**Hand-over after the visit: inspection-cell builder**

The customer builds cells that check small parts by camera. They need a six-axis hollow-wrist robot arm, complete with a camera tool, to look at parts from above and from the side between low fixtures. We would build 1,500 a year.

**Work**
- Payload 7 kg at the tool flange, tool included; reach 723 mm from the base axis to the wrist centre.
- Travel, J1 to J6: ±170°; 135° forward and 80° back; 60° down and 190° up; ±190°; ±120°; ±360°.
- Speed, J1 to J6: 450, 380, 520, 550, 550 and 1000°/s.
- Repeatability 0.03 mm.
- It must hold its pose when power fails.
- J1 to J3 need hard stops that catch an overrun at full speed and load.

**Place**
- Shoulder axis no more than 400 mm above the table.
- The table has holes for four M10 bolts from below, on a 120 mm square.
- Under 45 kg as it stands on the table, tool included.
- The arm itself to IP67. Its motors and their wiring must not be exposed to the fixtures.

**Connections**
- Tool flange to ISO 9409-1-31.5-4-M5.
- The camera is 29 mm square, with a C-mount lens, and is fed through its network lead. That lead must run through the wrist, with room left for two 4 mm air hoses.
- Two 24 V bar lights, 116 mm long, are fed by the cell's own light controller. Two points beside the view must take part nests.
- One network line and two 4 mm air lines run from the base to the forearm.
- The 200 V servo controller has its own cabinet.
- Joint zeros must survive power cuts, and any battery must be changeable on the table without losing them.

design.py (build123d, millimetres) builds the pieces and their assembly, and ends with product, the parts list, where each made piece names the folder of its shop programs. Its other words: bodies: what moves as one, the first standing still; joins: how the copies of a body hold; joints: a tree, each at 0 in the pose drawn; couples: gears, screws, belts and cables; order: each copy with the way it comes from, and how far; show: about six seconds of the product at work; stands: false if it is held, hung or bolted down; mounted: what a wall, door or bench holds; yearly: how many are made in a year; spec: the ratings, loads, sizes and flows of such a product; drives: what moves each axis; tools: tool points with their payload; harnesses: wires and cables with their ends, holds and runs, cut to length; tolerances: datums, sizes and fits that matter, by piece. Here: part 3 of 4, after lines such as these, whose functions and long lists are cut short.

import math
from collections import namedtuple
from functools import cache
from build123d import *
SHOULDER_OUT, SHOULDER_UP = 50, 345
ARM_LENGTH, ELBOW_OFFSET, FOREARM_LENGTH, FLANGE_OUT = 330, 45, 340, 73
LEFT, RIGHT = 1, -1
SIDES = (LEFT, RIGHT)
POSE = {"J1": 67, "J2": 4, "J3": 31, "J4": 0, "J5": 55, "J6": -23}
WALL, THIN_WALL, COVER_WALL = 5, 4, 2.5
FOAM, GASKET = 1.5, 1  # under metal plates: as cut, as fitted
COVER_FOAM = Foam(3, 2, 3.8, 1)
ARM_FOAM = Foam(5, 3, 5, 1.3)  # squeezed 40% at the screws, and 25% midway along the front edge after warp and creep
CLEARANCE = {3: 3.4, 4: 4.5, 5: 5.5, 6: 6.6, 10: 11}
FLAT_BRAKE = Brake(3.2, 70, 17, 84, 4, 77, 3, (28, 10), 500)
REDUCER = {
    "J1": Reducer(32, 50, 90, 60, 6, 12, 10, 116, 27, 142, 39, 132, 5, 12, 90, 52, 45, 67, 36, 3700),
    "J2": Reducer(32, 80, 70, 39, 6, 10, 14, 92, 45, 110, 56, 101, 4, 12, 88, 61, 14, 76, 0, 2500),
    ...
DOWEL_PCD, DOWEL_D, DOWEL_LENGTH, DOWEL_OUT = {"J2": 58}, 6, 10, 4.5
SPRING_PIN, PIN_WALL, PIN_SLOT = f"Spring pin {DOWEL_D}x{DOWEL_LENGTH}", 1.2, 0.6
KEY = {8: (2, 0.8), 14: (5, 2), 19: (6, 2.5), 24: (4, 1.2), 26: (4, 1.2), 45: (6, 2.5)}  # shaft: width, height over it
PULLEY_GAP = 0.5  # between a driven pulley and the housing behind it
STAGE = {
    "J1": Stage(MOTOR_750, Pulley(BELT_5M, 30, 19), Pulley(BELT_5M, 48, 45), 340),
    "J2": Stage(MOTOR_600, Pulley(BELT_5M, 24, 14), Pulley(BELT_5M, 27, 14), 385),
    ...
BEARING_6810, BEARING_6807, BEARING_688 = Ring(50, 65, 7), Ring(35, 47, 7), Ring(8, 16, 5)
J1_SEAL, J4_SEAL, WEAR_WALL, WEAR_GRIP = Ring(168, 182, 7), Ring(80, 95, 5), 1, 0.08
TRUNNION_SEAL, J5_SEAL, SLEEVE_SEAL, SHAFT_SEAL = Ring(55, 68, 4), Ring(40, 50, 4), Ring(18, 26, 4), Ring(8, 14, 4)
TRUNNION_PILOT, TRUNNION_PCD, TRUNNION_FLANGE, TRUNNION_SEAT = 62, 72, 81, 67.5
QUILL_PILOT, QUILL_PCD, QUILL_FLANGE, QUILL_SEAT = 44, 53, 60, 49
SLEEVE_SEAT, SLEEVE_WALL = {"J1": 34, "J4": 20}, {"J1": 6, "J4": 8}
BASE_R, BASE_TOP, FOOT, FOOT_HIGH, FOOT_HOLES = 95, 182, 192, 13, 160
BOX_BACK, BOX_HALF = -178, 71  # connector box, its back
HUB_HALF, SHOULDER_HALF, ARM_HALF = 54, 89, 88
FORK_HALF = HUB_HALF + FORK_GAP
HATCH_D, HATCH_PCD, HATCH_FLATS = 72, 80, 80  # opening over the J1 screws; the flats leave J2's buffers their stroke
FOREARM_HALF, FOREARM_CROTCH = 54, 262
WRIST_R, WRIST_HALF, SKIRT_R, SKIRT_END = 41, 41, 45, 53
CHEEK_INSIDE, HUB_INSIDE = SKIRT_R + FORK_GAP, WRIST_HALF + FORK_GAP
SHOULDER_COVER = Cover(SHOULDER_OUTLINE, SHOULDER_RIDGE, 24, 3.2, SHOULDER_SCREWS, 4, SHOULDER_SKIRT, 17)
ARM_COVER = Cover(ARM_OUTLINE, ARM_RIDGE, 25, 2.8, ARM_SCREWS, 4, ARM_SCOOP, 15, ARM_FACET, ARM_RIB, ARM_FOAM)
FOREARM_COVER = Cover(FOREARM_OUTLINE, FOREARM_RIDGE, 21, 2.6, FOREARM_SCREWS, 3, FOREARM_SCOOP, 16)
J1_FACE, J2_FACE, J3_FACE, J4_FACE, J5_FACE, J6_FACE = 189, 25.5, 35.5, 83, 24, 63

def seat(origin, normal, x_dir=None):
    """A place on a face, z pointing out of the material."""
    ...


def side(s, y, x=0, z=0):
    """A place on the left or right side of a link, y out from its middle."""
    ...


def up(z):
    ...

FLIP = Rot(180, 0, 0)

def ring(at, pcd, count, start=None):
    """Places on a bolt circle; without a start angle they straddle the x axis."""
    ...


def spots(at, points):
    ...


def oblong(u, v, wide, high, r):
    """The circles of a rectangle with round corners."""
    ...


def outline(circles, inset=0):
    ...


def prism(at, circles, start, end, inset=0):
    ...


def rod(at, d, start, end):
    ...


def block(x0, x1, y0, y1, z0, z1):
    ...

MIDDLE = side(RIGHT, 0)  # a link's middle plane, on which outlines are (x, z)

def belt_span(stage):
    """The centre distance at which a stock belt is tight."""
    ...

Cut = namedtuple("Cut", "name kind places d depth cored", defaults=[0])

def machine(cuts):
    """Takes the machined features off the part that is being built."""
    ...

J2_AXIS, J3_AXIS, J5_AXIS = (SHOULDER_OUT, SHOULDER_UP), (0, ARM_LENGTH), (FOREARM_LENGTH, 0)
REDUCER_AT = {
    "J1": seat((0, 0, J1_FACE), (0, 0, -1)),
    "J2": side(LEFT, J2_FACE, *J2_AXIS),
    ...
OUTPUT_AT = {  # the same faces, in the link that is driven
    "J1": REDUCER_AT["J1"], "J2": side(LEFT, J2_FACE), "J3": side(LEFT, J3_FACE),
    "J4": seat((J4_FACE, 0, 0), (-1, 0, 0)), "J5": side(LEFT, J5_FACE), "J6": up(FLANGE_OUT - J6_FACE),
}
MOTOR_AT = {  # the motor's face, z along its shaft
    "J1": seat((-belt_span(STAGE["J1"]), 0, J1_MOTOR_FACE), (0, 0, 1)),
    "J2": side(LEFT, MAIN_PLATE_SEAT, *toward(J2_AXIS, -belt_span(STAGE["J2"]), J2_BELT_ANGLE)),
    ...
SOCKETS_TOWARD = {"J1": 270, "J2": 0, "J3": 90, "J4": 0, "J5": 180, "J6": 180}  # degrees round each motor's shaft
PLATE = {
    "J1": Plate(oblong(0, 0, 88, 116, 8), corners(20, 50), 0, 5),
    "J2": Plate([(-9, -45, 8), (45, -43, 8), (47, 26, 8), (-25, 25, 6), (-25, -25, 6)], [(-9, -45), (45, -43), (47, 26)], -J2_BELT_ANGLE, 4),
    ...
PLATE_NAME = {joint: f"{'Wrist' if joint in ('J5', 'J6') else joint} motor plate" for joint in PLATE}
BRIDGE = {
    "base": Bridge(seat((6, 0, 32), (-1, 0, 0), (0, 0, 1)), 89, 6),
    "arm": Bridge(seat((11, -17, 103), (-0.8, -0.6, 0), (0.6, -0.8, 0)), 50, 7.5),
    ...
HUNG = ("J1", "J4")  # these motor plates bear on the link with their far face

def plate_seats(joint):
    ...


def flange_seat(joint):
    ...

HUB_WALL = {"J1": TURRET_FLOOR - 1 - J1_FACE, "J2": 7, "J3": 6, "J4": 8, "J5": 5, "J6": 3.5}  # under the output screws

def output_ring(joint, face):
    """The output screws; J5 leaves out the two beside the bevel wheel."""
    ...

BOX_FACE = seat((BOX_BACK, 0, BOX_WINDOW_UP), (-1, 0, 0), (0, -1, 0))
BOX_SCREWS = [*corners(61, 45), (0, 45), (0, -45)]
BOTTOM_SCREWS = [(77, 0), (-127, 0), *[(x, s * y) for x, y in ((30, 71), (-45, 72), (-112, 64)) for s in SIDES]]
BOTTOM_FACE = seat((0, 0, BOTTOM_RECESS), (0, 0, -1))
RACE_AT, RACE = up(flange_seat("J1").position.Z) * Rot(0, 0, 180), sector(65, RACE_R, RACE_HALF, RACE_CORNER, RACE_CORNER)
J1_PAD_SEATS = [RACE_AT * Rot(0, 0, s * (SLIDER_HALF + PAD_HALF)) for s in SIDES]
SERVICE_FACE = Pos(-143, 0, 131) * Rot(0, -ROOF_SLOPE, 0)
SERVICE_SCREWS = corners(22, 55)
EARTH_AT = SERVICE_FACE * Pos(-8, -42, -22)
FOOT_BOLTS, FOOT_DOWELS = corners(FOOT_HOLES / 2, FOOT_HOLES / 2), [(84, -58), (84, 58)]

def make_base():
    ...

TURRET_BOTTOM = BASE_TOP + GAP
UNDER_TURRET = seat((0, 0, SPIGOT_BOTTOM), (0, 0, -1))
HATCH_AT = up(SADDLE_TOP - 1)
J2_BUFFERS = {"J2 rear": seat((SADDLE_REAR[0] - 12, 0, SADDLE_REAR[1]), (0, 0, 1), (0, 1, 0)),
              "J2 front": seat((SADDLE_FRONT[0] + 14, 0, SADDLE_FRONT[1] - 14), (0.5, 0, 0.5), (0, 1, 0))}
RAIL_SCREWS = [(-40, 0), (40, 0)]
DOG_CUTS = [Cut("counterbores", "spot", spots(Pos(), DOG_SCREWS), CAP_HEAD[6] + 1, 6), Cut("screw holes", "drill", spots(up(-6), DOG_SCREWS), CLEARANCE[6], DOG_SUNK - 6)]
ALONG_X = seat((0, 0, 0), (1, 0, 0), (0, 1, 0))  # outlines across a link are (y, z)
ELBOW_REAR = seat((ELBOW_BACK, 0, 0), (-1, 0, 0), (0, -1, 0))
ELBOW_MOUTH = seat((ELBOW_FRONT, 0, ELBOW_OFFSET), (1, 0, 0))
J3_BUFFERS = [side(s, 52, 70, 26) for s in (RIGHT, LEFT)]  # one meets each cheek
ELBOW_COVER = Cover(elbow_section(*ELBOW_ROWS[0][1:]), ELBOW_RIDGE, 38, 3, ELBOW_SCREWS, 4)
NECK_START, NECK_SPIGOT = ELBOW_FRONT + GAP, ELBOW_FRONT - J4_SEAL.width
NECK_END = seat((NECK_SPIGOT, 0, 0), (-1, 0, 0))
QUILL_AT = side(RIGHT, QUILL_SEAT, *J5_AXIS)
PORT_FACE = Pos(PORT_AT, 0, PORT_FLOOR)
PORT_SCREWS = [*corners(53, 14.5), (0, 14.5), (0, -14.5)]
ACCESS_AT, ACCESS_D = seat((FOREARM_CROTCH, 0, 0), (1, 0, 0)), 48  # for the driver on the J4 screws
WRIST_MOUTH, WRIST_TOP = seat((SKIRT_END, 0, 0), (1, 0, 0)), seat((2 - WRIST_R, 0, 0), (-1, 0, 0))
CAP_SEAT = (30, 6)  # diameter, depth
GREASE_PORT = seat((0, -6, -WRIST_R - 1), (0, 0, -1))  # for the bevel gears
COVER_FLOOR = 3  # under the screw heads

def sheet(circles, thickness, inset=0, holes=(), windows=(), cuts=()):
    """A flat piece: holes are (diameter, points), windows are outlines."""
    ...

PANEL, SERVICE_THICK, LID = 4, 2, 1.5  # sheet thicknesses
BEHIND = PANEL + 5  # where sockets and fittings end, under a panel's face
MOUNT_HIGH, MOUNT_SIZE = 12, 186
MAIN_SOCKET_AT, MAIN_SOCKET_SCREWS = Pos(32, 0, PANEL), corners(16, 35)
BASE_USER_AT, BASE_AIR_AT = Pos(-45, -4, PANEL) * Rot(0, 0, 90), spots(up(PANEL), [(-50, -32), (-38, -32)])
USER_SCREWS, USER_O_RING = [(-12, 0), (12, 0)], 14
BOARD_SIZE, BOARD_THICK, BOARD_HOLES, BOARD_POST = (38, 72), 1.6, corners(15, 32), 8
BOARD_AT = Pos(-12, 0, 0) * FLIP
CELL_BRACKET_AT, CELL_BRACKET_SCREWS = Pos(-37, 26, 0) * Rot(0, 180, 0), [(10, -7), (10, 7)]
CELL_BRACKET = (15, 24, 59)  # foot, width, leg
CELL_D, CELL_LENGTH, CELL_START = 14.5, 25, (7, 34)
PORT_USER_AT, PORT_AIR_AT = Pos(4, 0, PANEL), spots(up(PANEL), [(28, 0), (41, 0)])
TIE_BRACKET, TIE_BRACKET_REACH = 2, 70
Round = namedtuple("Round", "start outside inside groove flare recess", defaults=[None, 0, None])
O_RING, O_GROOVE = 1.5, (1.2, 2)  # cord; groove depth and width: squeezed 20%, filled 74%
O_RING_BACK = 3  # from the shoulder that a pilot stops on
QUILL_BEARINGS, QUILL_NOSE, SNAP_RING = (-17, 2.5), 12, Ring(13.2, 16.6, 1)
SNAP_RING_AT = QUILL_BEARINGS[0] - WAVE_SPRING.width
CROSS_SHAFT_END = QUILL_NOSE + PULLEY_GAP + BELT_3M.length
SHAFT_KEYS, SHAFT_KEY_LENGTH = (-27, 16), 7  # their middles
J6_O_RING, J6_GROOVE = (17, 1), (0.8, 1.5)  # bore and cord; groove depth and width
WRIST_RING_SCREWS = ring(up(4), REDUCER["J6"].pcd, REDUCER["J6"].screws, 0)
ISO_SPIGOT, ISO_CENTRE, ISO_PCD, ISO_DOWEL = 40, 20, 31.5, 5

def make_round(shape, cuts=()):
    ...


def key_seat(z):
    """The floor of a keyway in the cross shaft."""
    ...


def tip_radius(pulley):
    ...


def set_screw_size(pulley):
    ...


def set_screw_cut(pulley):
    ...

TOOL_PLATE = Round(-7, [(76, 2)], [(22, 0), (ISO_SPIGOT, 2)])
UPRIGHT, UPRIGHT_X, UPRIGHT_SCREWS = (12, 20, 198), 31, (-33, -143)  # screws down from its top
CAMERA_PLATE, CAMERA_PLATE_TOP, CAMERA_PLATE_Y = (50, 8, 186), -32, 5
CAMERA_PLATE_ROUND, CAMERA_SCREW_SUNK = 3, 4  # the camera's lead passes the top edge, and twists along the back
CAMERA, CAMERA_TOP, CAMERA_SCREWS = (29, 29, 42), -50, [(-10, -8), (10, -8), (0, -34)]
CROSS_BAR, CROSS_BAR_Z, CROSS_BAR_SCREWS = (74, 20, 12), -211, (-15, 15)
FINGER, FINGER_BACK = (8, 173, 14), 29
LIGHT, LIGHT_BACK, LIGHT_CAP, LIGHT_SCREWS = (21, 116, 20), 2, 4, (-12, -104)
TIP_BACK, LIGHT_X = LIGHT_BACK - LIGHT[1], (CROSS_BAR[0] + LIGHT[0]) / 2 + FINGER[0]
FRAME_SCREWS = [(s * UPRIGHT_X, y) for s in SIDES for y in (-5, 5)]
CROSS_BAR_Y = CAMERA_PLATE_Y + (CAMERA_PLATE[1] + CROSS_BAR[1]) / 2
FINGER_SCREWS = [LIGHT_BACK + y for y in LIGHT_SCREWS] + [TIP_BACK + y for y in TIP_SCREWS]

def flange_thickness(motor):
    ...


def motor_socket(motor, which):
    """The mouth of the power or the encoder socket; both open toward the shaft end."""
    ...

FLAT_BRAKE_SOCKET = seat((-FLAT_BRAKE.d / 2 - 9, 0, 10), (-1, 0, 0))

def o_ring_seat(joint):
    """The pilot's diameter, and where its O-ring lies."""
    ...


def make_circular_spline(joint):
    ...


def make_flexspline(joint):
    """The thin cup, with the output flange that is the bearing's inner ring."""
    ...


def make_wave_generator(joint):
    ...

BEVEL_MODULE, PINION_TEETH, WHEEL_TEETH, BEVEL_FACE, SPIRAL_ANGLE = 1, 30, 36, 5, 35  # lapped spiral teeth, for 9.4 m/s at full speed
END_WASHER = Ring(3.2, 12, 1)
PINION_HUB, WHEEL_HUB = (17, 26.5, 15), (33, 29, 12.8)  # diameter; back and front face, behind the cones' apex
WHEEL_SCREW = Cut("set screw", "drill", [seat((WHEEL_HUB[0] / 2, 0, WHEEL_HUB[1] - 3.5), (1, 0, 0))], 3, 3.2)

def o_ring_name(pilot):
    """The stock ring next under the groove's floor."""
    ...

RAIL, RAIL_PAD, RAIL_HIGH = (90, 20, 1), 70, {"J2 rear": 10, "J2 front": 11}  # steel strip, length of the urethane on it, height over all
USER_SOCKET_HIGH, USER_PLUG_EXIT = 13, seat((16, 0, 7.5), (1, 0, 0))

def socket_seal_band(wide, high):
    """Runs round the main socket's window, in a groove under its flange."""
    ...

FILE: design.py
def make_main_socket():
    """Bulkhead housing of size 6B with its insert and latch pins."""
    with BuildPart() as socket:
        add(sheet(oblong(0, 0, 45, 80, 4), 4, holes=[(CLEARANCE[4], MAIN_SOCKET_SCREWS)]))
        add(socket_seal_band(2.4, O_GROOVE[0]), mode=Mode.SUBTRACT)
        add([prism(Pos(), oblong(0, 0, 43, 60, 5), 4, 28), prism(Pos(), oblong(0, 0, 33, 48, 3), -BEHIND, 0), rod(seat((0, 0, 16), (0, 1, 0)), 7, -35, 35)])
        add(prism(Pos(), oblong(0, 0, 36, 53, 3), 20, 28), mode=Mode.SUBTRACT)
        with BuildSketch(Plane.XY.offset(20)):
            with GridLocations(5.5, 4.2, 5, 11):
                Circle(0.8)
        extrude(amount=6)
    return socket.part


def make_cell():
    return make_round(Round(0, [(CELL_D, CELL_LENGTH)], []))


def make_cell_tie():
    """Runs round a cell and the bracket's leg."""
    half = CELL_BRACKET[1] / 2
    hull = [(0.1, -half + 0.1, 0.15), (LID - 0.1, -half + 0.1, 0.15), (LID + CELL_D / 2, 0, CELL_D / 2), (LID - 0.1, half - 0.1, 0.15), (0.1, half - 0.1, 0.15)]
    with BuildPart() as tie:
        with BuildSketch():
            add(Face(outline(hull, -1), [outline(hull)]))
        extrude(amount=1.8, both=True)
    return tie.part


MOUNT_PAD, MOUNT_TOP = 13, 4


def make_tie_mount():
    with BuildPart() as mount:
        add([prism(Pos(), oblong(0, 0, MOUNT_PAD, MOUNT_PAD, 2), 0, 1.2), block(-3.5, 3.5, -2.5, 2.5, 1.2, MOUNT_TOP)])
        add(block(-2.2, 2.2, -3, 3, 1.2, 2.8), mode=Mode.SUBTRACT)
    return mount.part


# ================================================================ bought: camera and lights
CAMERA_THREADS = Cut("camera screws", "drill", [side(LEFT, CAMERA[1] / 2, *p) for p in CAMERA_SCREWS], 3, 5)
LENS_THREAD = Cut("C-mount", "drill", [up(-CAMERA[2] - 12) * FLIP], 25.4, 5)
LIGHT_THREADS = Cut("light screws", "drill", [seat((s * LIGHT[0] / 2, y, 0), (s, 0, 0)) for s in SIDES for y in LIGHT_SCREWS], 3, 6.5)
CAMERA_PLUG = Pos(0, 7.5, 0) * Rot(0, 0, 90)


def make_camera():
    with BuildPart() as camera:
        with BuildSketch():
            RectangleRounded(*CAMERA[:2], 2)
        extrude(amount=-CAMERA[2])
        add(rod(up(-CAMERA[2]), 28, -12, 0))
        add(block(-3.4, 3.4, -5.95, 5.95, -13.5, 0).moved(CAMERA_PLUG), mode=Mode.SUBTRACT)
        machine([CAMERA_THREADS, LENS_THREAD])
    return camera.part


def make_lens():
    with BuildPart() as lens:
        add(make_round(Round(-36, [(28.5, -28), (26.5, -26), (28.5, -17), (26.5, -15), (28.5, -6), (27, 0), (LENS_THREAD.d, 4)], [])))
        add(rod(Pos(), 22, -36, -33), mode=Mode.SUBTRACT)
    return lens.part


def make_bar_light():
    wide, long, high = LIGHT
    with BuildPart() as light:
        with BuildSketch(Plane.XZ):
            RectangleRounded(wide, high, 1.5)
        extrude(amount=long)
        add(block(-7.5, 7.5, 8 - long, -8, -high / 2, 1 - high / 2), mode=Mode.SUBTRACT)
        with Locations(*[(0, -y, high / 2) for y in (LIGHT_CAP, long / 2, long - LIGHT_CAP)]):  # seams between its end caps and its two modules
            Box(wide, 0.8, 1.2, mode=Mode.SUBTRACT)
        machine([LIGHT_THREADS])
    return light.part


BASE = up(MOUNT_HIGH) * Rot(0, 0, -90)
TURRET = BASE * Rot(0, 0, POSE["J1"])
ARM = TURRET * Pos(SHOULDER_OUT, 0, SHOULDER_UP) * Rot(0, POSE["J2"], 0)
ELBOW = ARM * up(ARM_LENGTH) * Rot(0, POSE["J3"], 0)
FOREARM = ELBOW * up(ELBOW_OFFSET) * Rot(POSE["J4"], 0, 0)
WRIST = FOREARM * Pos(FOREARM_LENGTH, 0, 0) * Rot(0, POSE["J5"], 0)
FLANGE = WRIST * Rot(POSE["J6"], 0, 0) * seat((FLANGE_OUT, 0, 0), (-1, 0, 0))
FRAME = {"base": BASE, "turret": TURRET, "lower arm": ARM, "elbow": ELBOW, "forearm": FOREARM, "wrist": WRIST, "flange": FLANGE}
CARRIER, DRIVEN = dict(zip(POSE, FRAME)), dict(zip(POSE, list(FRAME)[1:]))
MOTOR_LINK = {**CARRIER, "J6": "forearm"}
AXIS = {"J1": (0, 0, 1), "J2": (0, 1, 0), "J3": (0, 1, 0), "J4": (1, 0, 0), "J5": (0, 1, 0), "J6": (0, 0, -1)}
PANEL_AT, PORT_PLATE_AT = BASE * BOX_FACE * up(GASKET), FOREARM * PORT_FACE * up(GASKET)


def point(at, x=0, y=0, z=0):
    return [round(v, 3) for v in (at * Pos(x, y, z)).position]


def way(at, x=0, y=0, z=1):
    return [round(v, 6) for v in ((at * Pos(x, y, z)).position - at.position).normalized()]


# ================================================================ putting it together: each copy's body and place, the joins and the order
PLACES, BODIES, JOINS, DRIVE = {}, {name: [] for name in FRAME}, [], {joint: {} for joint in POSE}


def fit(piece, body, at):
    """Notes one more copy of a piece, and gives its name."""
    PLACES.setdefault(piece, []).append(at)
    name = f"{piece}-{len(PLACES[piece])}"
    BODIES.setdefault(body, []).append(name)
    return name


def bring(names, at, travel=30):
    """A step in which the copies come in against the z of at."""
    return {"put": names, "from": way(at), "travel": travel}


def put(piece, body, *places, travel=30, join=None):
    names = [fit(piece, body, at) for at in places]
    JOINS.extend([name, *join] for name in names if join)
    return bring(names, places[0], travel)


def screws(d, length, body, places, kind="Screw", travel=0):
    return put(f"{kind} M{d}x{length}", body, *places, travel=travel or length + 2)


def aside(name, steps, at, travel):
    return [{"group": name, "steps": steps}, bring([f"@{name}"], at, travel)]


def o_ring_on(pilot, body, at):
    return {"put": [fit(o_ring_name(pilot), body, at)], "in_place": "opened"}


def seal_in(piece, seal, body, mouth, housing, outward=True):
    """A lip seal, flush with its seat's mouth. The lip looks outward against dust and water, or inward where it keeps the bevel gears' grease."""
    name = fit(piece, body, mouth * (FLIP if outward else up(-seal.width)))
    JOINS.append([name, housing, "press"])
    return bring([name], mouth)


def gasket_on(piece, body, face, d, places):
    """A plate's gasket, and the limiter rings that stick in its screw holes."""
    return [put(piece, body, face), put(f"Limiter M{d}", body, *places, travel=5)]


def wheel_steps(piece, pulley, body, at, shaft_end):
    """A pulley goes on over the shaft's end, and its set screw onto the key."""
    d, length = set_screw_size(pulley)
    screw = at * set_screw_cut(pulley).places[0] * up(pulley.bore / 2 + KEY[pulley.bore][1] + length - tip_radius(pulley))
    return [bring([fit(piece, body, at)], shaft_end), put(f"Set screw M{d}x{length}", body, screw, travel=22)]


def driven_place(joint):
    """The back of the driven pulley's rim, which is its side away from the motor, in the link that carries the motor."""
    if joint == "J6":
        return QUILL_AT * up(CROSS_SHAFT_END) * FLIP
    at = REDUCER_AT[joint] * up(REDUCER[joint].boss + PULLEY_GAP)
    return at if joint in HUNG else at * up(STAGE[joint].driven.profile.length) * FLIP


def pulley_name(pulley):
    return f"Pulley {pulley.teeth}T {pulley.profile.pitch}M bore {pulley.bore}"


def reducer_steps(joint):
    """The unit on the bench, with its O-ring and what drives its input shaft."""
    g, at, names = REDUCER[joint], FRAME[CARRIER[joint]] * REDUCER_AT[joint], DRIVE[joint]
    names["cup"] = fit(f"{joint} flexspline", DRIVEN[joint], FRAME[DRIVEN[joint]] * OUTPUT_AT[joint])
    names["cam"] = fit(f"{joint} wave generator", f"{joint} input", at)
    steps = [{"put": [fit(f"{joint} circular spline", CARRIER[joint], at), fit(f"{joint} output bearing", CARRIER[joint], at), names["cup"], names["cam"]]},
             o_ring_on(o_ring_seat(joint)[0], CARRIER[joint], at * up(o_ring_seat(joint)[1]))]
    if joint in DOWEL_PCD:
        places = ring(FRAME[DRIVEN[joint]] * OUTPUT_AT[joint] * up(DOWEL_LENGTH - DOWEL_OUT) * FLIP, DOWEL_PCD[joint], 4, 0)
        steps.append(put(SPRING_PIN, DRIVEN[joint], *places, travel=12, join=(names["cup"], "press")))
    if joint == "J6":
        wheel = at * up(J6_FACE) * FLIP
        screw = wheel * WHEEL_SCREW.places[0] * up(g.shaft_d / 2 + KEY[g.shaft_d][1] + 4 - WHEEL_HUB[0] / 2)
        return steps + [put("Wheel shim", "J6 input", at * up(g.shaft)), bring([fit("Bevel wheel", "J6 input", wheel)], at), put("Set screw M3x4", "J6 input", screw)]
    pulley = STAGE[joint].driven
    steps += wheel_steps(pulley_name(pulley), pulley, f"{joint} input", FRAME[CARRIER[joint]] * driven_place(joint), at)
    names["driven"] = steps[-2]["put"][0]
    return steps


def reducer_in(joint, length):
    g, bed = REDUCER[joint], FRAME[CARRIER[joint]] * flange_seat(joint)
    return [*aside(f"{joint} reducer", reducer_steps(joint), bed, 80), screws(g.screw, length, CARRIER[joint], ring(bed * up(g.flange - g.body), g.pcd, g.screws, 0))]


def output_screws(joint, length):
    g = REDUCER[joint]
    places = output_ring(joint, FRAME[DRIVEN[joint]] * OUTPUT_AT[joint] * FLIP * up(HUB_WALL[joint]))
    return screws(g.out_screw, length, DRIVEN[joint], places, travel=200)


def motor_place(joint):
    return FRAME[MOTOR_LINK[joint]] * MOTOR_AT[joint] * Rot(0, 0, SOCKETS_TOWARD[joint])


def flat_brake_steps(joint):
    motor, b, body, names = STAGE[joint].motor, FLAT_BRAKE, MOTOR_LINK[joint], DRIVE[joint]
    bed = FRAME[body] * MOTOR_AT[joint] * up(motor.plate)
    names["brake"], disc = fit(f"{motor.watts} W brake", body, bed), fit(f"{motor.watts} W brake disc", f"{joint} rotor", motor_place(joint) * up(motor.plate))
    JOINS.append([disc, names["rotor"], "glue"])  # keyed, and bedded in retaining compound
    return [bring([names["brake"], disc], bed, 40), screws(3, 8, body, ring(bed * up(b.flange), b.pcd, b.screws, 0), travel=40)]

def motor_in(joint):
    """The motor is screwed to its plate on the bench, and the plate into the link."""
    stage, plate, body, names = STAGE[joint], PLATE[joint], MOTOR_LINK[joint], DRIVE[joint]
    motor, at, bed, p = stage.motor, motor_place(joint), FRAME[body] * MOTOR_AT[joint], stage.driver.profile
    lane = (MOTOR_AT[joint].inverse() * driven_place(joint)).position.Z - p.length  # where the teeth of both pulleys begin
    parts = ["stator", "rotor", "encoder", *["brake"] * bool(motor.brake)]
    for part in parts:
        names[part] = fit(f"{motor.watts} W {part}", f"{joint} rotor" if part == "rotor" else body, at)
    steps = [{"put": [names[part] for part in parts]},
             put(PLATE_NAME[joint], body, bed, travel=40),
             screws(motor.screw, flange_thickness(motor) + motor.plate, body, [place * FLIP for place in ring(at * up(-flange_thickness(motor)), motor.pcd, motor.screws, 45)], travel=150),
             *([] if motor.brake else flat_brake_steps(joint)),
             *wheel_steps(pulley_name(stage.driver), stage.driver, f"{joint} rotor", at * up(lane - p.rim), at)]
    names["driver"] = steps[-2]["put"][0]
    seats = [FRAME[body] * place for place in plate_seats(joint)]
    belt = fit(f"{joint} belt", body, bed * Rot(0, 0, plate.way + 180) * Pos(-belt_span(stage), 0, lane + (p.length - p.rim) / 2))
    motor_steps = [*aside(f"{joint} motor", steps, seats[0], 170), screws(plate.screw, {3: 10, 4: 12, 5: 14}[plate.screw], body, [place * up(motor.plate) for place in seats])]
    if joint in HUNG:  # the belt is hung over the reducer pulley's open end first, and the motor's pulley enters its loop
        return [bring([belt], seats[0], 20), *motor_steps]
    return [*motor_steps, {"put": [belt], "in_place": "wound"}]  # hooked behind the driven pulley's rim and slid over the motor pulley's open end


def j1_stop_steps():
    """Elastic adhesive keeps the pads and the slider still until they are struck."""
    pads, slider = put("J1 pad", "base", *[BASE * at for at in J1_PAD_SEATS], travel=40, join=("Base-1", "glue")), put("Stop slider", "base", BASE * RACE_AT, travel=40)
    JOINS.extend([*slider["put"], pad, "glue"] for pad in pads["put"])
    return [pads, slider]


def bearing_in(size, at, inner, outer, tight, on):
    """Only the ring that turns against the load is pressed."""
    rings = {which: fit(f"Bearing {size} {which} ring", body, at) for which, body in (("inner", inner), ("outer", outer))}
    JOINS.append([rings[tight], on, "press"])
    return bring(list(rings.values()), at)


def hub_steps(piece, joint, half, size, bearing, seal_piece, seal):
    """A link that turns in a fork takes its support bearing and seal on the bench."""
    body = DRIVEN[joint]
    mouth = FRAME[body] * side(RIGHT, half)
    return [{"put": [fit(piece, body, FRAME[body])]},
            bearing_in(size, mouth * up(-seal.width - 1 - bearing.width), CARRIER[joint], body, "outer", f"{piece}-1"),
            seal_in(seal_piece, seal, body, mouth, f"{piece}-1", outward=joint != "J5")]


def sleeved(piece, joint, shoulder):
    """A link whose spigot turns in a lip seal takes its wear sleeve on the bench."""
    body = DRIVEN[joint]
    return [{"put": [fit(piece, body, FRAME[body])]}, put(f"{joint} wear sleeve", body, FRAME[body] * shoulder, join=(f"{piece}-1", "press"))]


def fork_joint(piece, joint, axis, flange_screw, output_screw):
    """The link drops into the fork; the reducer and its flange screws come from the left, the output screws and then the trunnion from the right."""
    body = CARRIER[joint]
    at = FRAME[body] * side(RIGHT, TRUNNION_SEAT, *axis)
    places = ring(at * up(4), TRUNNION_PCD, 6, 0)
    steps = [*aside(DRIVEN[joint], hub_steps(piece, joint, HUB_HALF, 6810, BEARING_6810, "Trunnion seal", TRUNNION_SEAL), FRAME[body], 170),
             *reducer_in(joint, flange_screw), output_screws(joint, output_screw),
             *aside(f"{joint} trunnion", [{"put": [fit("Trunnion", body, at)]}, o_ring_on(TRUNNION_PILOT, body, at * up(-O_RING_BACK))], at, 60)]
    if joint == "J3":
        return [*steps, screws(4, 10, body, places)]
    return [*steps, put("Tie bracket", body, at * up(4)), screws(4, 10, body, places[:4]), screws(4, 12, body, [place * up(TIE_BRACKET) for place in places[4:]])]


def quill_steps():
    """The J6 cross shaft with its bearings, seal, pinion and pulley, in the quill that also carries the wrist's support bearing."""
    at, body, pulley = FOREARM * QUILL_AT, "J6 cross shaft", STAGE["J6"].driven
    shaft = at * Rot(0, 0, 180 / PINION_TEETH - POSE["J5"])
    pinion = shaft * up(-QUILL_SEAT)
    front = pinion * up(PINION_HUB[2]) * FLIP
    inner, outer = (bearing_in(688, at * up(z), body, "forearm", "inner", "Cross shaft-1") for z in QUILL_BEARINGS)
    steps = [{"put": [fit("Cross shaft", body, shaft)]}, bring(inner["put"], at * FLIP), outer, put("Quill", "forearm", at, travel=45),
             bring([fit("Wave spring", "forearm", at * up(SNAP_RING_AT))], at * FLIP),
             put("Snap ring", "forearm", at * up(SNAP_RING_AT) * FLIP, join=("Quill-1", "snap")),
             seal_in("Shaft seal", SHAFT_SEAL, "forearm", at * up(QUILL_NOSE), "Quill-1", outward=False),
             o_ring_on(QUILL_PILOT, "forearm", at * up(-O_RING_BACK)),
             put("Pinion shim", body, shaft * up(QUILL_BEARINGS[0]) * FLIP),
             put("Shaft key", body, *[shaft * key_seat(z) for z in SHAFT_KEYS], join=("Cross shaft-1", "press")),
             bring([fit("Bevel pinion", body, pinion)], at * FLIP), put("End washer", body, front), screws(3, 8, body, [front * up(END_WASHER.width)]),
             *wheel_steps(pulley_name(pulley), pulley, body, shaft * up(CROSS_SHAFT_END) * FLIP, at)]
    DRIVE["J6"]["driven"] = steps[-2]["put"][0]
    return [*aside("quill", steps, at, 60), screws(3, 8, "forearm", ring(at * up(3), QUILL_PCD, 6, 0))]


def flange_steps():
    """The tool flange takes its dowel and the J6 sleeve on a bench press, so that no fitting force passes through the reducer's bearing."""
    flange, back = fit("Tool flange", "flange", FLANGE), FLANGE * OUTPUT_AT["J6"]
    steps = [{"put": [flange]},
             put("Dowel 5x10", "flange", FLANGE * Pos(ISO_PCD / 2, 0, 5) * FLIP, join=(flange, "press")),
             put("J6 sleeve", "flange", back, join=(flange, "press")),
             {"put": [fit("O ring {}x{}".format(*J6_O_RING), "flange", back * up(O_RING_BACK))], "in_place": "opened"}]
    return [*aside("tool flange", steps, FLANGE * FLIP, 110), output_screws("J6", 8)]


def ports(body, at, user, air):
    return [put(f"O ring {USER_O_RING}x{O_RING}", body, at * user * up(O_GROOVE[0] / 2)), put("User socket", body, at * user),
            screws(3, 6, body, spots(at * user * up(3), USER_SCREWS)), put("Air fitting", body, *[at * place for place in air])]


EARTH_LUG = 1  # the ring terminal under the earth screw's head
BOARD_PLACE, CELL_BRACKET_PLACE = PANEL_AT * BOARD_AT * up(BOARD_POST), PANEL_AT * CELL_BRACKET_AT


def panel_steps():
    bracket = CELL_BRACKET_PLACE
    steps = [{"put": [fit("Connector plate", "base", PANEL_AT)]},
             put("Socket seal", "base", PANEL_AT * MAIN_SOCKET_AT), put("Main socket", "base", PANEL_AT * MAIN_SOCKET_AT),
             screws(4, 8, "base", spots(PANEL_AT * MAIN_SOCKET_AT * up(4), MAIN_SOCKET_SCREWS)),
             *ports("base", PANEL_AT, BASE_USER_AT, BASE_AIR_AT),
             put("Board post", "base", *spots(PANEL_AT * BOARD_AT, BOARD_HOLES)), put("Battery board", "base", BOARD_PLACE),
             screws(3, 6, "base", spots(BOARD_PLACE * up(BOARD_THICK), BOARD_HOLES)),
             put("Cell bracket", "base", bracket), screws(3, 5, "base", spots(bracket * up(LID), CELL_BRACKET_SCREWS))]
    for z in CELL_START:
        cell, tie = fit("Cell", "base", bracket * Pos(LID + CELL_D / 2, 0, z)), fit("Cell tie", "base", bracket * up(z + CELL_LENGTH / 2))
        JOINS.extend([[tie, cell, "tie"], [tie, "Cell bracket-1", "tie"]])
        steps += [{"put": [cell], "from": way(bracket, 1, 0, 0), "travel": 30}, {"put": [tie], "in_place": "tied"}]
    return [*gasket_on("Connector gasket", "base", BASE * BOX_FACE, 4, spots(BASE * BOX_FACE, BOX_SCREWS)),
            *aside("connector plate", steps, PANEL_AT, 90), screws(4, 10, "base", spots(PANEL_AT * up(PANEL), BOX_SCREWS)),
            put("Earth screw", "base", BASE * EARTH_AT * up(EARTH_LUG), travel=40)]


def cover_on(piece, gasket, cover, body, rim, s=RIGHT):
    """On the bench a cover takes its sleeves, which place the gasket as it is stuck on."""
    holes = spots(rim, [(u, -s * v) for u, v in cover.screws])
    cut, fitted, _, sunk = cover.foam
    shell, foam = fit(piece, body, rim * up(fitted)), fit(gasket, body, rim * (up(-sunk) if s == RIGHT else up(cut - sunk) * FLIP))
    sleeves = put("Arm cover sleeve" if cover is ARM_COVER else f"Cover sleeve M{cover.screw}", body, *holes, join=(shell, "press"))["put"]
    JOINS.append([foam, shell, "glue"])
    return [*aside(piece.lower(), [{"put": [shell]}, bring(sleeves, rim * FLIP, 10), bring([foam], rim * FLIP, 15)], rim, 40),
            screws(cover.screw, {3: 10, 4: 12}[cover.screw], body, [at * up(fitted + COVER_FLOOR) for at in holes])]


def cover_steps(name, cover, body, half):
    return [step for s, hand in ((RIGHT, "right"), (LEFT, "left")) for step in cover_on(f"{name} cover {hand}", f"{name} gasket", cover, body, FRAME[body] * side(s, half), s)]


def tool_steps():
    at, plate = FLANGE, FLANGE * Pos(0, CAMERA_PLATE_Y, 0)
    across = lambda s, x, y, z: at * seat((s * x, y, z), (s, 0, 0))
    finger_x = CROSS_BAR[0] / 2
    frame = [{"put": [fit("Tool plate", "flange", at)]},
             bring([fit("Upright", "flange", at * Pos(s * UPRIGHT_X, 0, TOOL_PLATE.start)) for s in SIDES], at * FLIP),
             screws(4, 12, "flange", spots(at * up(-2.5), FRAME_SCREWS))]
    steps = [*aside("tool frame", frame, at * FLIP, 20), screws(5, 16, "flange", ring(at * up(TOOL_PLATE.start) * FLIP, ISO_PCD, 4)),
             bring([fit("Camera plate", "flange", plate)], at * MIDDLE),
             *[screws(4, 20, "flange", [across(s, UPRIGHT_X + UPRIGHT[0] / 2, CAMERA_PLATE_Y, TOOL_PLATE.start + z) for z in UPRIGHT_SCREWS], "Button screw") for s in SIDES],
             bring([fit("Cross bar", "flange", at * Pos(0, CROSS_BAR_Y, CROSS_BAR_Z))], at * FLIP),
             screws(4, 16, "flange", [plate * side(RIGHT, CAMERA_PLATE[1] / 2, x, CROSS_BAR_Z) for x in CROSS_BAR_SCREWS]),
             bring([fit("Camera", "flange", CAMERA_PLACE)], at * MIDDLE),
             screws(3, 8, "flange", [plate * side(LEFT, CAMERA_PLATE[1] / 2 - CAMERA_SCREW_SUNK, x, CAMERA_TOP + z) for x, z in CAMERA_SCREWS]),
             bring([fit("Lens", "flange", CAMERA_PLACE * LENS_THREAD.places[0] * FLIP)], at * FLIP, 10)]
    for s in SIDES:
        outward = across(s, 0, 0, 0)
        finger = [{"put": [fit("Finger", "flange", at * Pos(s * (finger_x + FINGER[0] / 2) - FINGER[0] / 2, 0, CROSS_BAR_Z) * ALONG_X)]},
                  bring([fit("Bar light", "flange", at * Pos(s * LIGHT_X, LIGHT_BACK, CROSS_BAR_Z))], outward),
                  bring([fit("Finger tip", "flange", at * Pos(s * LIGHT_X, TIP_BACK, CROSS_BAR_Z))], outward),
                  screws(3, 12, "flange", [across(s, finger_x, y, CROSS_BAR_Z) * FLIP for y in FINGER_SCREWS])]
        steps += [*aside("left finger" if s == LEFT else "right finger", finger, outward, 30),
                  screws(4, 16, "flange", [across(s, finger_x + FINGER[0], CROSS_BAR_Y + y, CROSS_BAR_Z) for y in (-5, 5)])]
    return steps


USER_PLUG_PLACE = PORT_PLATE_AT * PORT_USER_AT * up(USER_SOCKET_HIGH) * Rot(0, 0, 50)
CAMERA_PLACE = FLANGE * Pos(0, CAMERA_PLATE_Y - (CAMERA[1] + CAMERA_PLATE[1]) / 2, CAMERA_TOP)
# Tie mounts, bonded with structural acrylic: link, what they are bonded to, and their place with x along the cable
TIE_MOUNTS = {
    "box": ("base", "Base-1", side(LEFT, WALL - BOX_HALF, -105, 72)), "user": ("base", "Base-1", side(RIGHT, WALL - BOX_HALF, -100, 42)),
    "motor": ("turret", "Turret-1", side(RIGHT, FORK_HALF + WALL, 10, 288) * Rot(0, 0, -90)),
    "fork": ("forearm", "Forearm-1", seat((284, CHEEK_INSIDE, 15), (0, -1, 0), (-0.25, 0, -1))),
    "shoulder": ("turret", "Shoulder cover right-1", side(RIGHT, SHOULDER_HALF + COVER_FOAM.fitted + SHOULDER_COVER.high, 10, 283) * Rot(0, 0, 22)),
    "arm": ("lower arm", "Arm cover right-1", side(RIGHT, ARM_HALF + ARM_FOAM.fitted + ARM_COVER.high, -12, 194) * Rot(0, 0, 108)),
    "elbow": ("elbow", "Elbow housing-1", Pos(50, 0, 98) * Rot(0, 0, 12)),
    "forearm": ("forearm", "Forearm cover right-1", side(RIGHT, FOREARM_HALF + COVER_FOAM.fitted + FOREARM_COVER.floor, 228, 31)),
    "cheek": ("forearm", "Forearm cover right-1", side(RIGHT, FOREARM_HALF + COVER_FOAM.fitted + FOREARM_COVER.floor, 282, 10) * Rot(0, 0, -60)),
    "twist": ("flange", "Camera plate-1", side(LEFT, CAMERA_PLATE_Y + CAMERA_PLATE[1] / 2, -7, -184) * Rot(0, 0, 90)),
    "camera": ("flange", "Camera plate-1", side(LEFT, CAMERA_PLATE_Y + CAMERA_PLATE[1] / 2, 18, -72) * Rot(0, 0, -90)),
    "tool": ("flange", "Upright-1", side(RIGHT, UPRIGHT[1] / 2, UPRIGHT_X, -50) * Rot(0, 0, 90)),
    **{f"{hand} upright": ("flange", f"Upright-{k}", seat((s * (UPRIGHT_X + UPRIGHT[0] / 2), -1, -62), (s, 0, 0), (0, 0, -1))) for k, s, hand in ((1, LEFT, "left"), (2, RIGHT, "right"))},
}
MOUNT_STEPS = [put("Tie mount", body, FRAME[body] * at, travel=10, join=(piece, "glue")) for body, piece, at in TIE_MOUNTS.values()]
ORDER = [
    # J1
    {"put": [fit("Base", "base", BASE)]}, *MOUNT_STEPS[:2],
    *reducer_in("J1", 20),
    *j1_stop_steps(),
    seal_in("J1 seal", J1_SEAL, "base", BASE * up(BASE_TOP), "Base-1"),
    *motor_in("J1"),
    *aside("turret", [*sleeved("Turret", "J1", up(TURRET_BOTTOM) * FLIP), put("Stop dog", "turret", TURRET * UNDER_TURRET),
                      screws(6, 14, "turret", [TURRET * UNDER_TURRET * at for at in DOG_CUTS[1].places])], TURRET, 40),
    output_screws("J1", 18), MOUNT_STEPS[2],
    put("J1 sleeve", "turret", TURRET * up(J1_FACE + SLEEVE_WALL["J1"]), travel=170, join=("Turret-1", "snap")),
    *gasket_on("Hatch gasket", "turret", TURRET * HATCH_AT, 3, ring(TURRET * HATCH_AT, HATCH_PCD, 4)), put("Hatch", "turret", TURRET * HATCH_AT * up(GASKET)),
    screws(3, 6, "turret", ring(TURRET * HATCH_AT * up(GASKET + LID), HATCH_PCD, 4), "Button screw"),
    *[step for name, at in J2_BUFFERS.items() for step in (put(f"{name} buffer", "turret", TURRET * at, travel=15),
                                                           screws(4, 8, "turret", spots(TURRET * at * up(RAIL[2]), RAIL_SCREWS), "Button screw"))],
    # J2 and J3
    *fork_joint("Lower arm", "J2", J2_AXIS, 20, 16),
    *fork_joint("Elbow housing", "J3", J3_AXIS, 18, 14), *motor_in("J3"),
    # J4
    *reducer_in("J4", 18),
    *[put("J3 buffer", "elbow", ELBOW * at) for at in J3_BUFFERS],
    seal_in("J4 seal", J4_SEAL, "elbow", ELBOW * ELBOW_MOUTH, "Elbow housing-1"),
    *motor_in("J4"),
    *aside("forearm", sleeved("Forearm", "J4", NECK_END * up(NECK_SPIGOT - NECK_START)), FOREARM * ALONG_X, 30),
    output_screws("J4", 16),
    put("J4 sleeve", "forearm", FOREARM * ALONG_X * up(J4_FACE + HUB_WALL["J4"]), travel=120, join=("Forearm-1", "snap")),
    put("Access plug", "forearm", FOREARM * ACCESS_AT, travel=15, join=("Forearm-1", "press")),
    {"put": MOUNT_STEPS[3]["put"], "path": [[10 * v for v in way(FOREARM, 0, -1, 0)], [70 * v for v in way(FOREARM)]]},
    # J5 and J6
    *aside("wrist", hub_steps("Wrist housing", "J5", WRIST_HALF, 6807, BEARING_6807, "J5 seal", J5_SEAL), WRIST * ALONG_X, 110),
    *reducer_in("J5", 12), output_screws("J5", 12),
    *quill_steps(),
    *aside("J6 reducer", reducer_steps("J6"), WRIST * WRIST_MOUTH, 60),
    put("Wrist ring", "wrist", WRIST * WRIST_MOUTH), screws(3, 14, "wrist", [WRIST * WRIST_MOUTH * at for at in WRIST_RING_SCREWS]),
    *flange_steps(),
    put("Sleeve seal", "wrist", WRIST * WRIST_TOP * up(-CAP_SEAT[1] - SLEEVE_SEAL.width), travel=18, join=("Wrist housing-1", "press")),
    put("Wrist cap", "wrist", WRIST * WRIST_TOP, travel=18, join=("Wrist housing-1", "press")),
    put("Set screw M5x5", "wrist", WRIST * GREASE_PORT * up(-1), travel=10),
    *motor_in("J5"),
    # the arm harnesses come in with the connector plate; what would stand in the way of their plugs follows
    *panel_steps(),
    *motor_in("J2"), *motor_in("J6"),
    *gasket_on("Port gasket", "forearm", FOREARM * PORT_FACE, 3, spots(FOREARM * PORT_FACE, PORT_SCREWS)),
    *aside("port plate", [{"put": [fit("Port plate", "forearm", PORT_PLATE_AT)]}, *ports("forearm", PORT_PLATE_AT, PORT_USER_AT, PORT_AIR_AT)], PORT_PLATE_AT, 30),
    screws(3, 10, "forearm", spots(PORT_PLATE_AT * up(PANEL), PORT_SCREWS)),
    *cover_steps("Shoulder", SHOULDER_COVER, "turret", SHOULDER_HALF),
    *cover_steps("Arm", ARM_COVER, "lower arm", ARM_HALF),
    *cover_steps("Forearm", FOREARM_COVER, "forearm", FOREARM_HALF),
    *cover_on("Elbow cover", "Elbow gasket", ELBOW_COVER, "elbow", ELBOW * ELBOW_REAR),
    *gasket_on("Service gasket", "base", BASE * SERVICE_FACE, 4, spots(BASE * SERVICE_FACE, SERVICE_SCREWS)), put("Service lid", "base", BASE * SERVICE_FACE * up(GASKET), travel=10),
    screws(4, 8, "base", spots(BASE * SERVICE_FACE * up(GASKET + SERVICE_THICK), SERVICE_SCREWS), "Button screw"),
    *gasket_on("Bottom gasket", "base", BASE * BOTTOM_FACE, 4, spots(BASE * BOTTOM_FACE, BOTTOM_SCREWS)), put("Bottom plate", "base", BASE * BOTTOM_FACE * up(GASKET)),
    screws(4, 8, "base", spots(BASE * BOTTOM_FACE * up(GASKET + LID), BOTTOM_SCREWS), "Button screw"),
    # in the cell; there the plate lies still and the robot is lowered onto it
    *aside("mounting plate", [{"put": [fit("Mounting plate", "base", BASE * up(-MOUNT_HIGH))]},
                              put("Dowel 6x16", "base", *spots(BASE * up(-10), FOOT_DOWELS), join=("Mounting plate-1", "press"))], FLIP, 20),
    *[{"put": [fit("Screw M10x22", "base", BASE * Pos(x, y, FOOT_HIGH - 1))], "path": [[0, 0, 27], [y, -x, 0]]} for x, y in FOOT_BOLTS],
    *tool_steps(),
    put("User plug", "forearm", USER_PLUG_PLACE),
    *MOUNT_STEPS[4:],
]


# ================================================================ wiring
# The controller in its own cabinet holds the six servo amplifiers, the brake outputs and the stop circuit, which cuts motor and brake power.
# Rails, all through the main socket and the arm harnesses:
#   200 V three-phase from each amplifier: J1 4.1 A, J2 3.4 A, J3 2.4 A, J4 to J6 1.6 A (three times that for a second)
#   protective earth to each motor, whose frame bonds its link, and by a wire of its own to the base's earth screw
#   24 V from six brake outputs, 0.3 A each; the brakes close without it
#   5 V 0.5 A through the battery board to the six encoders, whose data pairs go back the same way
#   each encoder cable's screen runs from pin 6 of its plug to the board's screen plane, which the posts earth and pins 51 to 53 lead on
#   3.6 V from two cells on the battery board keeps the encoders' turn count
# An Ethernet line, which brings the camera 48 V 0.1 A, and two air lines run from the connector plate to the forearm.
# The outer harness brings each bar light 24 V 0.17 A from the cell's light controller.
PHASES = {"J1": ("AWG18", 4.1), "J2": ("AWG20", 3.4), "J3": ("AWG22", 2.4), "J4": ("AWG24", 1.6), "J5": ("AWG24", 1.6), "J6": ("AWG24", 1.6)}
MOTOR_CORES = {"U": "red", "V": "white", "W": "black", "PE": "green-yellow", "BRAKE": "orange", "BRAKE_0V": "blue"}
COLOURS = ["brown", "blue", "white", "green", "pink", "bare"]
X_PINS = [(1, 2), (3, 4), (5, 6), (7, 8)]  # the screens end on the plugs' shells
T568B = {"orange": (1, 2), "green": (3, 6), "brown": (7, 8), "blue": (5, 4)}  # the RJ45 pins of an X-coded M12 plug's four pairs


def end(on, by, at, **words):
    return {"on": on, "by": by, "at": point(at), "out": way(at), "row": way(at, 0, 1, 0), **words}


def hold(frame, at, along, **words):
    return {"at": point(frame, *at), "along": way(frame, *along), **words}


def mounted(name, radius):
    body, _, at = TIE_MOUNTS[name]
    return hold(FRAME[body] * at, (0, 0, MOUNT_TOP + radius), (1, 0, 0), tie=f"Tie mount-{list(TIE_MOUNTS).index(name) + 1}")


def led(frame, *points):
    return [point(frame, *p) for p in points]


def bridged(name, body, casting):
    at, _, radius = BRIDGE[name]
    return hold(FRAME[body] * at, (0, 0, radius), (1, 0, 0), tie=f"{casting}-1")


# The arm's wiring is two harnesses, which plug together under the right arm cover, so either is changed without the other
# They are tied with each joint at mid-travel, and cross the joints as loose, greased strands, so that each twists by itself.
# No electric strand is over 1.7 across, which bears 1060 degrees a metre. J1 asks 1020 of the 166 mm between its lower tie and the sleeve's mouth,
# and J4 asks 1000 of the 190 mm along its axis. The air hoses have no cores to break, and are strained by under 4%.
PAIR = {"kind": "2x0.08 screened twisted pair, robot cable", "d": 1.7}
HOSE = {"kind": "PU hose 4x2.5", "d": 4}
UPPER_JOINTS = ("J4", "J5", "J6")
PLUG_PAIRS = {  # plug, place, and the length of the tails below and above it
    "power": ("Micro-Fit 2x9", (-14, -68, 160), 62, 54), "encoders": ("DF11 18", (-14, -86, 160), 76, 58), "user": ("RJ45", (6, -84, 156), 48, 36),
    "air 1": ("fitting", (18, -72, 160), 54, 58), "air 2": ("fitting", (9, -64, 160), 52, 58),  # straight push-in unions
}
BEHIND_PANEL = up(-BEHIND) * FLIP


def plug_pair_ends(s, other):
    """The halves whose wires leave upward (s = 1) or downward."""
    return {f"{name} pair": {"by": plug, "body": "lower arm", "at": point(ARM, *at), "out": way(ARM, 0, 0, s), "row": way(ARM, 1, 0, 0), "mates": f"{other}.{name} pair"}
            for name, (plug, at, *_) in PLUG_PAIRS.items()}


def motor_ends(joint):
    motor, names, label = STAGE[joint].motor, DRIVE[joint], "by its branch's length and a label"
    power, encoder = (motor_place(joint) * motor_socket(motor, which) for which in ("power", "encoder"))
    ends = {f"{joint} encoder": end(names["encoder"], "JST GH 6", encoder, keyed=label)}
    if motor.brake:
        return {**ends, f"{joint} power": end(names["brake"], "Micro-Fit 2x3", power, keyed=label)}
    brake = FRAME[MOTOR_LINK[joint]] * MOTOR_AT[joint] * up(motor.plate) * FLAT_BRAKE_SOCKET
    return {**ends, f"{joint} power": end(names["stator"], "Micro-Fit 2x2", power), f"{joint} brake": end(names["brake"], "Micro-Fit 2", brake)}


def six_pins(plug, k=0):
    return [(plug, 6 * k + pin) for pin in range(1, 7)]


def motor_wires(joint, starts, finishes):
    size, amps = PHASES[joint]
    return [[f"{joint}_{net}", "{}.{}".format(*a), "{}.{}".format(*b), f"{size if n < 4 else 'AWG26'} flex PTFE {colour}{' 600 V' * (n < 3)}", amps if n < 3 else 0.3 * (n > 3)]
            for n, ((net, colour), a, b) in enumerate(zip(MOTOR_CORES.items(), starts, finishes))]


def encoder_wires(starts, finishes):
    return [[net, "{}.{}".format(*a), "{}.{}".format(*b), f"AWG28 flex PTFE {colour}", 0.08] for net, colour, a, b in zip(("+5V", "GND", "VBAT"), COLOURS, starts, finishes)]


def encoder_pair(joint, starts, finishes):
    cores = zip((f"{joint}_DP", f"{joint}_DN", "SCREEN"), starts[3:], finishes[3:], COLOURS[3:], (0.05, 0.05, 0))
    return {**PAIR, "from": starts[0][0], "to": finishes[0][0], "cores": [[net, str(a[1]), str(b[1]), colour, amps] for net, a, b, colour, amps in cores]}


def ethernet(start, start_pins, finish, finish_pins):
    """Four screened pairs, each a strand of its own."""
    return [{**PAIR, "from": start, "to": finish, "cores": [[f"D{line}{pole}", str(a), str(b), colour, 0.05] for pole, a, b, colour in zip("+-", here, there, ("white", hue))]}
            for line, hue, here, there in zip("ABDC", T568B, start_pins, finish_pins)]

def lower_harness():
    """From the connector plate over J1 and J2, to the first three motors and the plug pairs."""
    ends = {"main": end("Connector plate-1", "heavy-duty 55", PANEL_AT * MAIN_SOCKET_AT * BEHIND_PANEL, drawn="Main socket-1", amps=10),
            "earth": {"on": "Earth screw-1", "by": "ring M4", "at": point(BASE * EARTH_AT), "out": way(BASE * EARTH_AT, 0, 1, 0), "row": way(BASE * EARTH_AT)},
            **{name: {"board": "Battery board-1", "ref": ref, "after": "Battery board-1"} for name, ref in (("upper encoders", "J1"), ("data", "J2"), ("lower encoders", "J5"))},
            "user in": end("Connector plate-1", "M12 8", PANEL_AT * BASE_USER_AT * BEHIND_PANEL, drawn="User socket-1"), **plug_pair_ends(-1, "Upper arm")}
    wires = [["+5V", "main.37", "data.1", "AWG24 flex red", 0.5], ["GND", "main.38", "data.2", "AWG24 flex black", 0.5],
             ["PE", "main.55", "earth.1", "1.5 mm2 green-yellow"]]  # from the insert's earth terminal, which mates first
    lines = [f"{joint}_D{line}" for joint in POSE for line in "PN"]
    cables = [{"kind": "2x2x0.14 screened twisted pairs", "d": 3.2, "from": "main", "to": "data",
               "cores": [*[[lines[n], str(39 + n), str(3 + n), COLOURS[n % 4], 0.05] for n in range(4 * k, 4 * k + 4)], ["SCREEN", str(51 + k), str(15 + k), COLOURS[5], 0]]} for k in range(3)]
    cables += ethernet("user in", X_PINS, "user pair", T568B.values())
    for k, at in enumerate(BASE_AIR_AT, 1):
        ends[f"air {k} in"] = end(f"Air fitting-{k}", "fitting", PANEL_AT * at * BEHIND_PANEL, after=f"Air fitting-{k}")
        cables.append({**HOSE, "from": f"air {k} in", "to": f"air {k} pair"})
    for k, joint in enumerate(POSE):
        header = six_pins("lower encoders", k) if k < 2 else six_pins("upper encoders", k - 2)
        power, encoder = six_pins(f"{joint} power"), six_pins(f"{joint} encoder")
        if joint in UPPER_JOINTS:
            power, encoder = (six_pins(plug, UPPER_JOINTS.index(joint)) for plug in ("power pair", "encoders pair"))
        else:
            ends |= motor_ends(joint)
        if not STAGE[joint].motor.brake:
            power[4:] = six_pins(f"{joint} brake")[:2]
        wires += motor_wires(joint, six_pins("main", k), power) + encoder_wires(header, encoder)
        cables.append(encoder_pair(joint, header, encoder))
    holds = {
        "box": mounted("box", 5.5), "user": mounted("user", 4.5), "base": bridged("base", "base", "Base"),
        "shoulder": hold(TURRET, (SHOULDER_OUT, -81, SHOULDER_UP - 64), (0, 0, 1), tie="Tie bracket-1"), "motor": mounted("motor", 2.5),
        "arm": bridged("arm", "lower arm", "Lower arm"), "pairs": hold(ARM, (17, -50, 116), (-0.1, -0.9, 0.4)),
    }
    runs = [
        ["main", 77, "box", 190, *led(BASE, (-50, -56, 55), (-10, -40, 18), (0, -16, 13)), "base"],
        ["upper encoders", 120, *led(BASE, (-135, 0, 44), (-136, -40, 62)), "box"], ["lower encoders", 120, *led(BASE, (-135, 0, 54), (-136, -40, 68)), "box"],
        ["main", 95, *led(BASE, (-140, -20, 70), (-134, 0, 68)), "data"], ["main", 90, *led(BASE, (-152, -16, 86)), "J1 brake"],
        ["main", 95, *led(BASE, (-150, -16, 76), (-143, -10, 98)), "earth"], ["box", 56, "J1 power"], ["box", 62, "J1 encoder"],
        ["user in", 80, "user"], ["air 1 in", 76, "user"], ["air 2 in", 79, "user"], ["user", 160, *led(BASE, (-50, 56, 30), (-10, 38, 14), (0, 16, 12)), "base"],
        ["base", 360, *led(BASE, (0, 0, 125), (2, 0, 185)), *led(TURRET, (18, 10, 214), (40, 6, 236), (44, -30, 226), (47, -68, 228)), "shoulder",
         260, *led(TURRET, (50, -88, 315), (50, -72, 343)), *led(ARM, (0, -35, 0), (-4, -4, 25), (-12, 10, 75)), "arm", 36, "pairs"],
        *[["pairs", tail, f"{name} pair"] for name, (*_, tail, _) in PLUG_PAIRS.items()],
        ["shoulder", 75, *led(TURRET, (30, -78, 308)), "motor"], ["motor", 125, *led(TURRET, (20, -60, 260), (30, -22, 256), (17, -12, 238)), "J2 power"],
        ["motor", 150, *led(TURRET, (18, -62, 262), (30, -36, 260), (17, -28, 250)), "J2 encoder"],
        ["arm", 125, *led(ARM, (16, -32, 88), (0, -10, 78), (-22, 10, 100)), "J3 power"], ["arm", 120, *led(ARM, (20, -30, 90), (12, -5, 86), (-6, -4, 108)), "J3 encoder"],
    ]
    return {"name": "Arm", "after": "@connector plate", "ends": ends, "holds": holds, "runs": runs, "wires": wires, "cables": cables}


def upper_harness():
    """From the plug pairs over J3 and J4, to the last three motors and the forearm's ports."""
    ends = {"user out": end("Port plate-1", "M12 8", PORT_PLATE_AT * PORT_USER_AT * BEHIND_PANEL, drawn="User socket-2", fitted_in_place=True), **plug_pair_ends(1, "Arm")}
    wires, cables = [], ethernet("user pair", T568B.values(), "user out", X_PINS)
    for k, at in enumerate(PORT_AIR_AT, 1):
        ends[f"air {k} out"] = end(f"Air fitting-{k + 2}", "fitting", PORT_PLATE_AT * at * BEHIND_PANEL)
        cables.append({**HOSE, "from": f"air {k} pair", "to": f"air {k} out"})
    for k, joint in enumerate(UPPER_JOINTS):
        encoder = six_pins("encoders pair", k), six_pins(f"{joint} encoder")
        ends |= motor_ends(joint)
        wires += motor_wires(joint, six_pins("power pair", k), six_pins(f"{joint} power")) + encoder_wires(*encoder)
        cables.append(encoder_pair(joint, *encoder))
    ends["J4 power"]["after"] = "@J4 motor"  # before the J4 sleeve goes in over it
    holds = {"cheek": bridged("cheek", "lower arm", "Lower arm"), "elbow": bridged("elbow", "elbow", "Elbow housing"), "forearm": bridged("forearm", "forearm", "Forearm")}
    runs = [
        *[[f"{name} pair", tail, "cheek"] for name, (*_, tail) in PLUG_PAIRS.items()],
        ["cheek", 265, *led(ARM, (0, -86, 260), (0, -92, 300), (0, -72, 328)), *led(ELBOW, (2, -38, 0), (2, -22, 22)), "elbow",
         358, *led(ELBOW, (-32, -26, 74), (-48, -2, 82), (-64, 20, 70), (-72, 22, 48), (-62, 10, 38), (-44, 3, 41), (-20, 0, 45), (25, 0, 45), (90, 0, 46)), "forearm"],
        ["elbow", 112, *led(ELBOW, (-32, -34, 60), (-42, -34, 44), (-28, -26, 22), (-22, -12, 11)), "J4 power"],
        ["elbow", 140, *led(ELBOW, (-38, -32, 64), (-52, -24, 38), (-30, 4, 24), (-36, 9, 10)), "J4 encoder"],
        ["forearm", 115, *led(FOREARM, (163, -10, 29), (156, -26, 27), (142, -24, 10), (144, -4, -4)), "J6 power"],
        ["forearm", 130, *led(FOREARM, (165, -12, 30), (156, -30, 28), (142, -26, 12), (146, 0, 5)), "J6 encoder"],
        ["forearm", 85, *led(FOREARM, (190, -6, 26)), "air 1 out"], ["forearm", 100, *led(FOREARM, (200, -10, 26)), "air 2 out"], ["forearm", 72, "user out"],
        ["forearm", 92, *led(FOREARM, (180, 10, 27), (200, 10, 17)), "J5 power"], ["forearm", 125, *led(FOREARM, (180, 14, 27), (200, 16, 12), (203, -2, -7)), "J5 encoder"],
    ]
    return {"name": "Upper arm", "after": "@connector plate", "ends": ends, "holds": holds, "runs": runs, "wires": wires, "cables": cables}


def cell_leads(k, length):
    at = CELL_BRACKET_PLACE * seat((LID + CELL_D / 2, CELL_D / 2, CELL_START[k] + 21), (0, 1, 0), (0, 0, 1))
    return {"name": f"Cell {'AB'[k]} leads", "after": "Cell tie-2",
            "ends": {"cell": end(f"Cell-{k + 1}", "lead", at), "board": {"board": "Battery board-1", "ref": f"J{3 + k}", "keyed": "either cell fits either socket"}},
            "runs": [["cell", length, point(CELL_BRACKET_PLACE, -6, 22, CELL_START[k] / 2 + 26), "board"]],
            "wires": [[f"CELL_{'AB'[k]}", "cell.1", "board.1", "AWG26 red", 0.001], ["GND", "cell.2", "board.2", "AWG26 black", 0.001]]}


def camera_lead():
    """Four loose pairs in a braid, with a plug at each end and a tie on each side of the wrist. Its slack for J5 lies in the fork.
    J6 twists the 540 mm between these ties, of which 300 run straight through the hollow wrist and on down the back of the camera plate; from there it returns to the camera."""
    ends = {"start": end("User socket-2", "M12 8", USER_PLUG_PLACE * USER_PLUG_EXIT, drawn="User plug-1"),
            "finish": end("Camera-1", "RJ45", CAMERA_PLACE * CAMERA_PLUG, fitted_in_place=True)}
    via = ["start", 140, *led(FOREARM, (250, 36, 68), (282, 39, 50)), "fork",
           540, *led(FOREARM, (276, 10, -22), (276, -20, 0), (284, -16, 50)), *led(WRIST, (-66, -4, 0), (-30, 0, 0), (60, 0, 0)), *led(FLANGE, (-2, 13, -35)), "twist",
           150, *led(FLANGE, (6, 16, -199), (18, 16, -180)), "camera", 88, *led(FLANGE, (18, 14, -30), (10, 4, -14)), "finish"]
    return {"name": "Camera lead", "ends": ends, "holds": {name: mounted(name, 2.5) for name in ("fork", "twist", "camera")},
            "runs": [{"cover": "braid", "via": via}], "cables": ethernet("start", X_PINS, "finish", T568B.values())}


def light_harness():
    """Up the outside of the arm from the cell, with a loop at each joint."""
    ends = {"cell": {"by": "open", "at": point(BASE, -420, -70, 130), "out": way(BASE, 1, -0.4, 0.4)}}  # at the cell's rear wall
    holds = {name: mounted(name, 4) for name in ("shoulder", "arm", "elbow", "forearm", "cheek", "tool")}
    # The loops over J1, J3, J4 and the wrist are let out so that they bear the whole travel
    trunk = ["cell", 830, *led(BASE, (-150, -145, 56), (-50, -155, 44), (10, -152, 54), (48, -132, 92), (66, -92, 166)), *led(TURRET, (-40, -114, 256)), "shoulder",
             312, *led(TURRET, (82, -122, 308), (108, -122, 365)), *led(ARM, (38, -122, 80), (11, -122, 119)), "arm",
             620, *led(ARM, (-40, -122, 238), (-118, -122, 287)), *led(ELBOW, (-150, -104, -60), (-120, -96, 28), (-55, -76, 90), (5, -36, 117)), "elbow",
             450, *led(ELBOW, (78, 16, 114), (90, 10, 146), (132, -60, 158), (178, -120, 156), (190, -114, 112)), *led(FOREARM, (200, -83, 36)), "forearm", 63, "cheek",
             540, *led(FOREARM, (298, -80, -45), (313, -78, -98)), *led(FLANGE, (-100, -95, -40), (-76, -125, -85), (-30, -125, -120), (20, -85, -130), (32, -34, -105)), "tool"]
    runs, wires = [{"cover": "conduit 6", "via": trunk}], []
    for k, (s, hand) in enumerate(zip(SIDES, ("left", "right"))):
        light, tie = f"{hand} light", f"{hand} upright"
        ends[light], holds[tie] = end(f"Bar light-{k + 1}", "lead", FLANGE * side(LEFT, LIGHT_BACK, s * LIGHT_X, CROSS_BAR_Z + 4)), mounted(tie, 1.4)
        runs.append({"cover": "sleeve", "via": ["tool", 105 - 25 * s, *led(FLANGE, (20 + 20 * s, -20, -24)), tie, 180, *led(FLANGE, (s * 56, 2, -120), (s * 66, 24, -185)), light]})
        wires += [[f"LIGHT{k + 1}{pole}", f"cell.{2 * k + n}", f"{light}.{n}", f"AWG20 flex {colour}", 0.17] for n, pole, colour in ((1, "+", "brown"), (2, "-", "black"))]
    return {"name": "Lights", "ends": ends, "holds": holds, "runs": runs, "wires": wires}


HARNESSES = [lower_harness(), upper_harness(), cell_leads(0, 60), cell_leads(1, 78), camera_lead(), light_harness()]


def copies(piece, shape):
    return [at * shape for at in PLACES[piece]]


if __name__ == "__main__":
    assembly = Compound(children=[
        *copies("Tie mount", make_tie_mount()),  # Tie mount
        *copies("Base", make_base()),  # Base
        *copies("J1 flexspline", make_flexspline("J1")),  # J1 flexspline
        *copies("J1 wave generator", make_wave_generator("J1")),  # J1 wave generator
        *copies("J1 circular spline", make_circular_spline("J1")),  # J1 circular spline
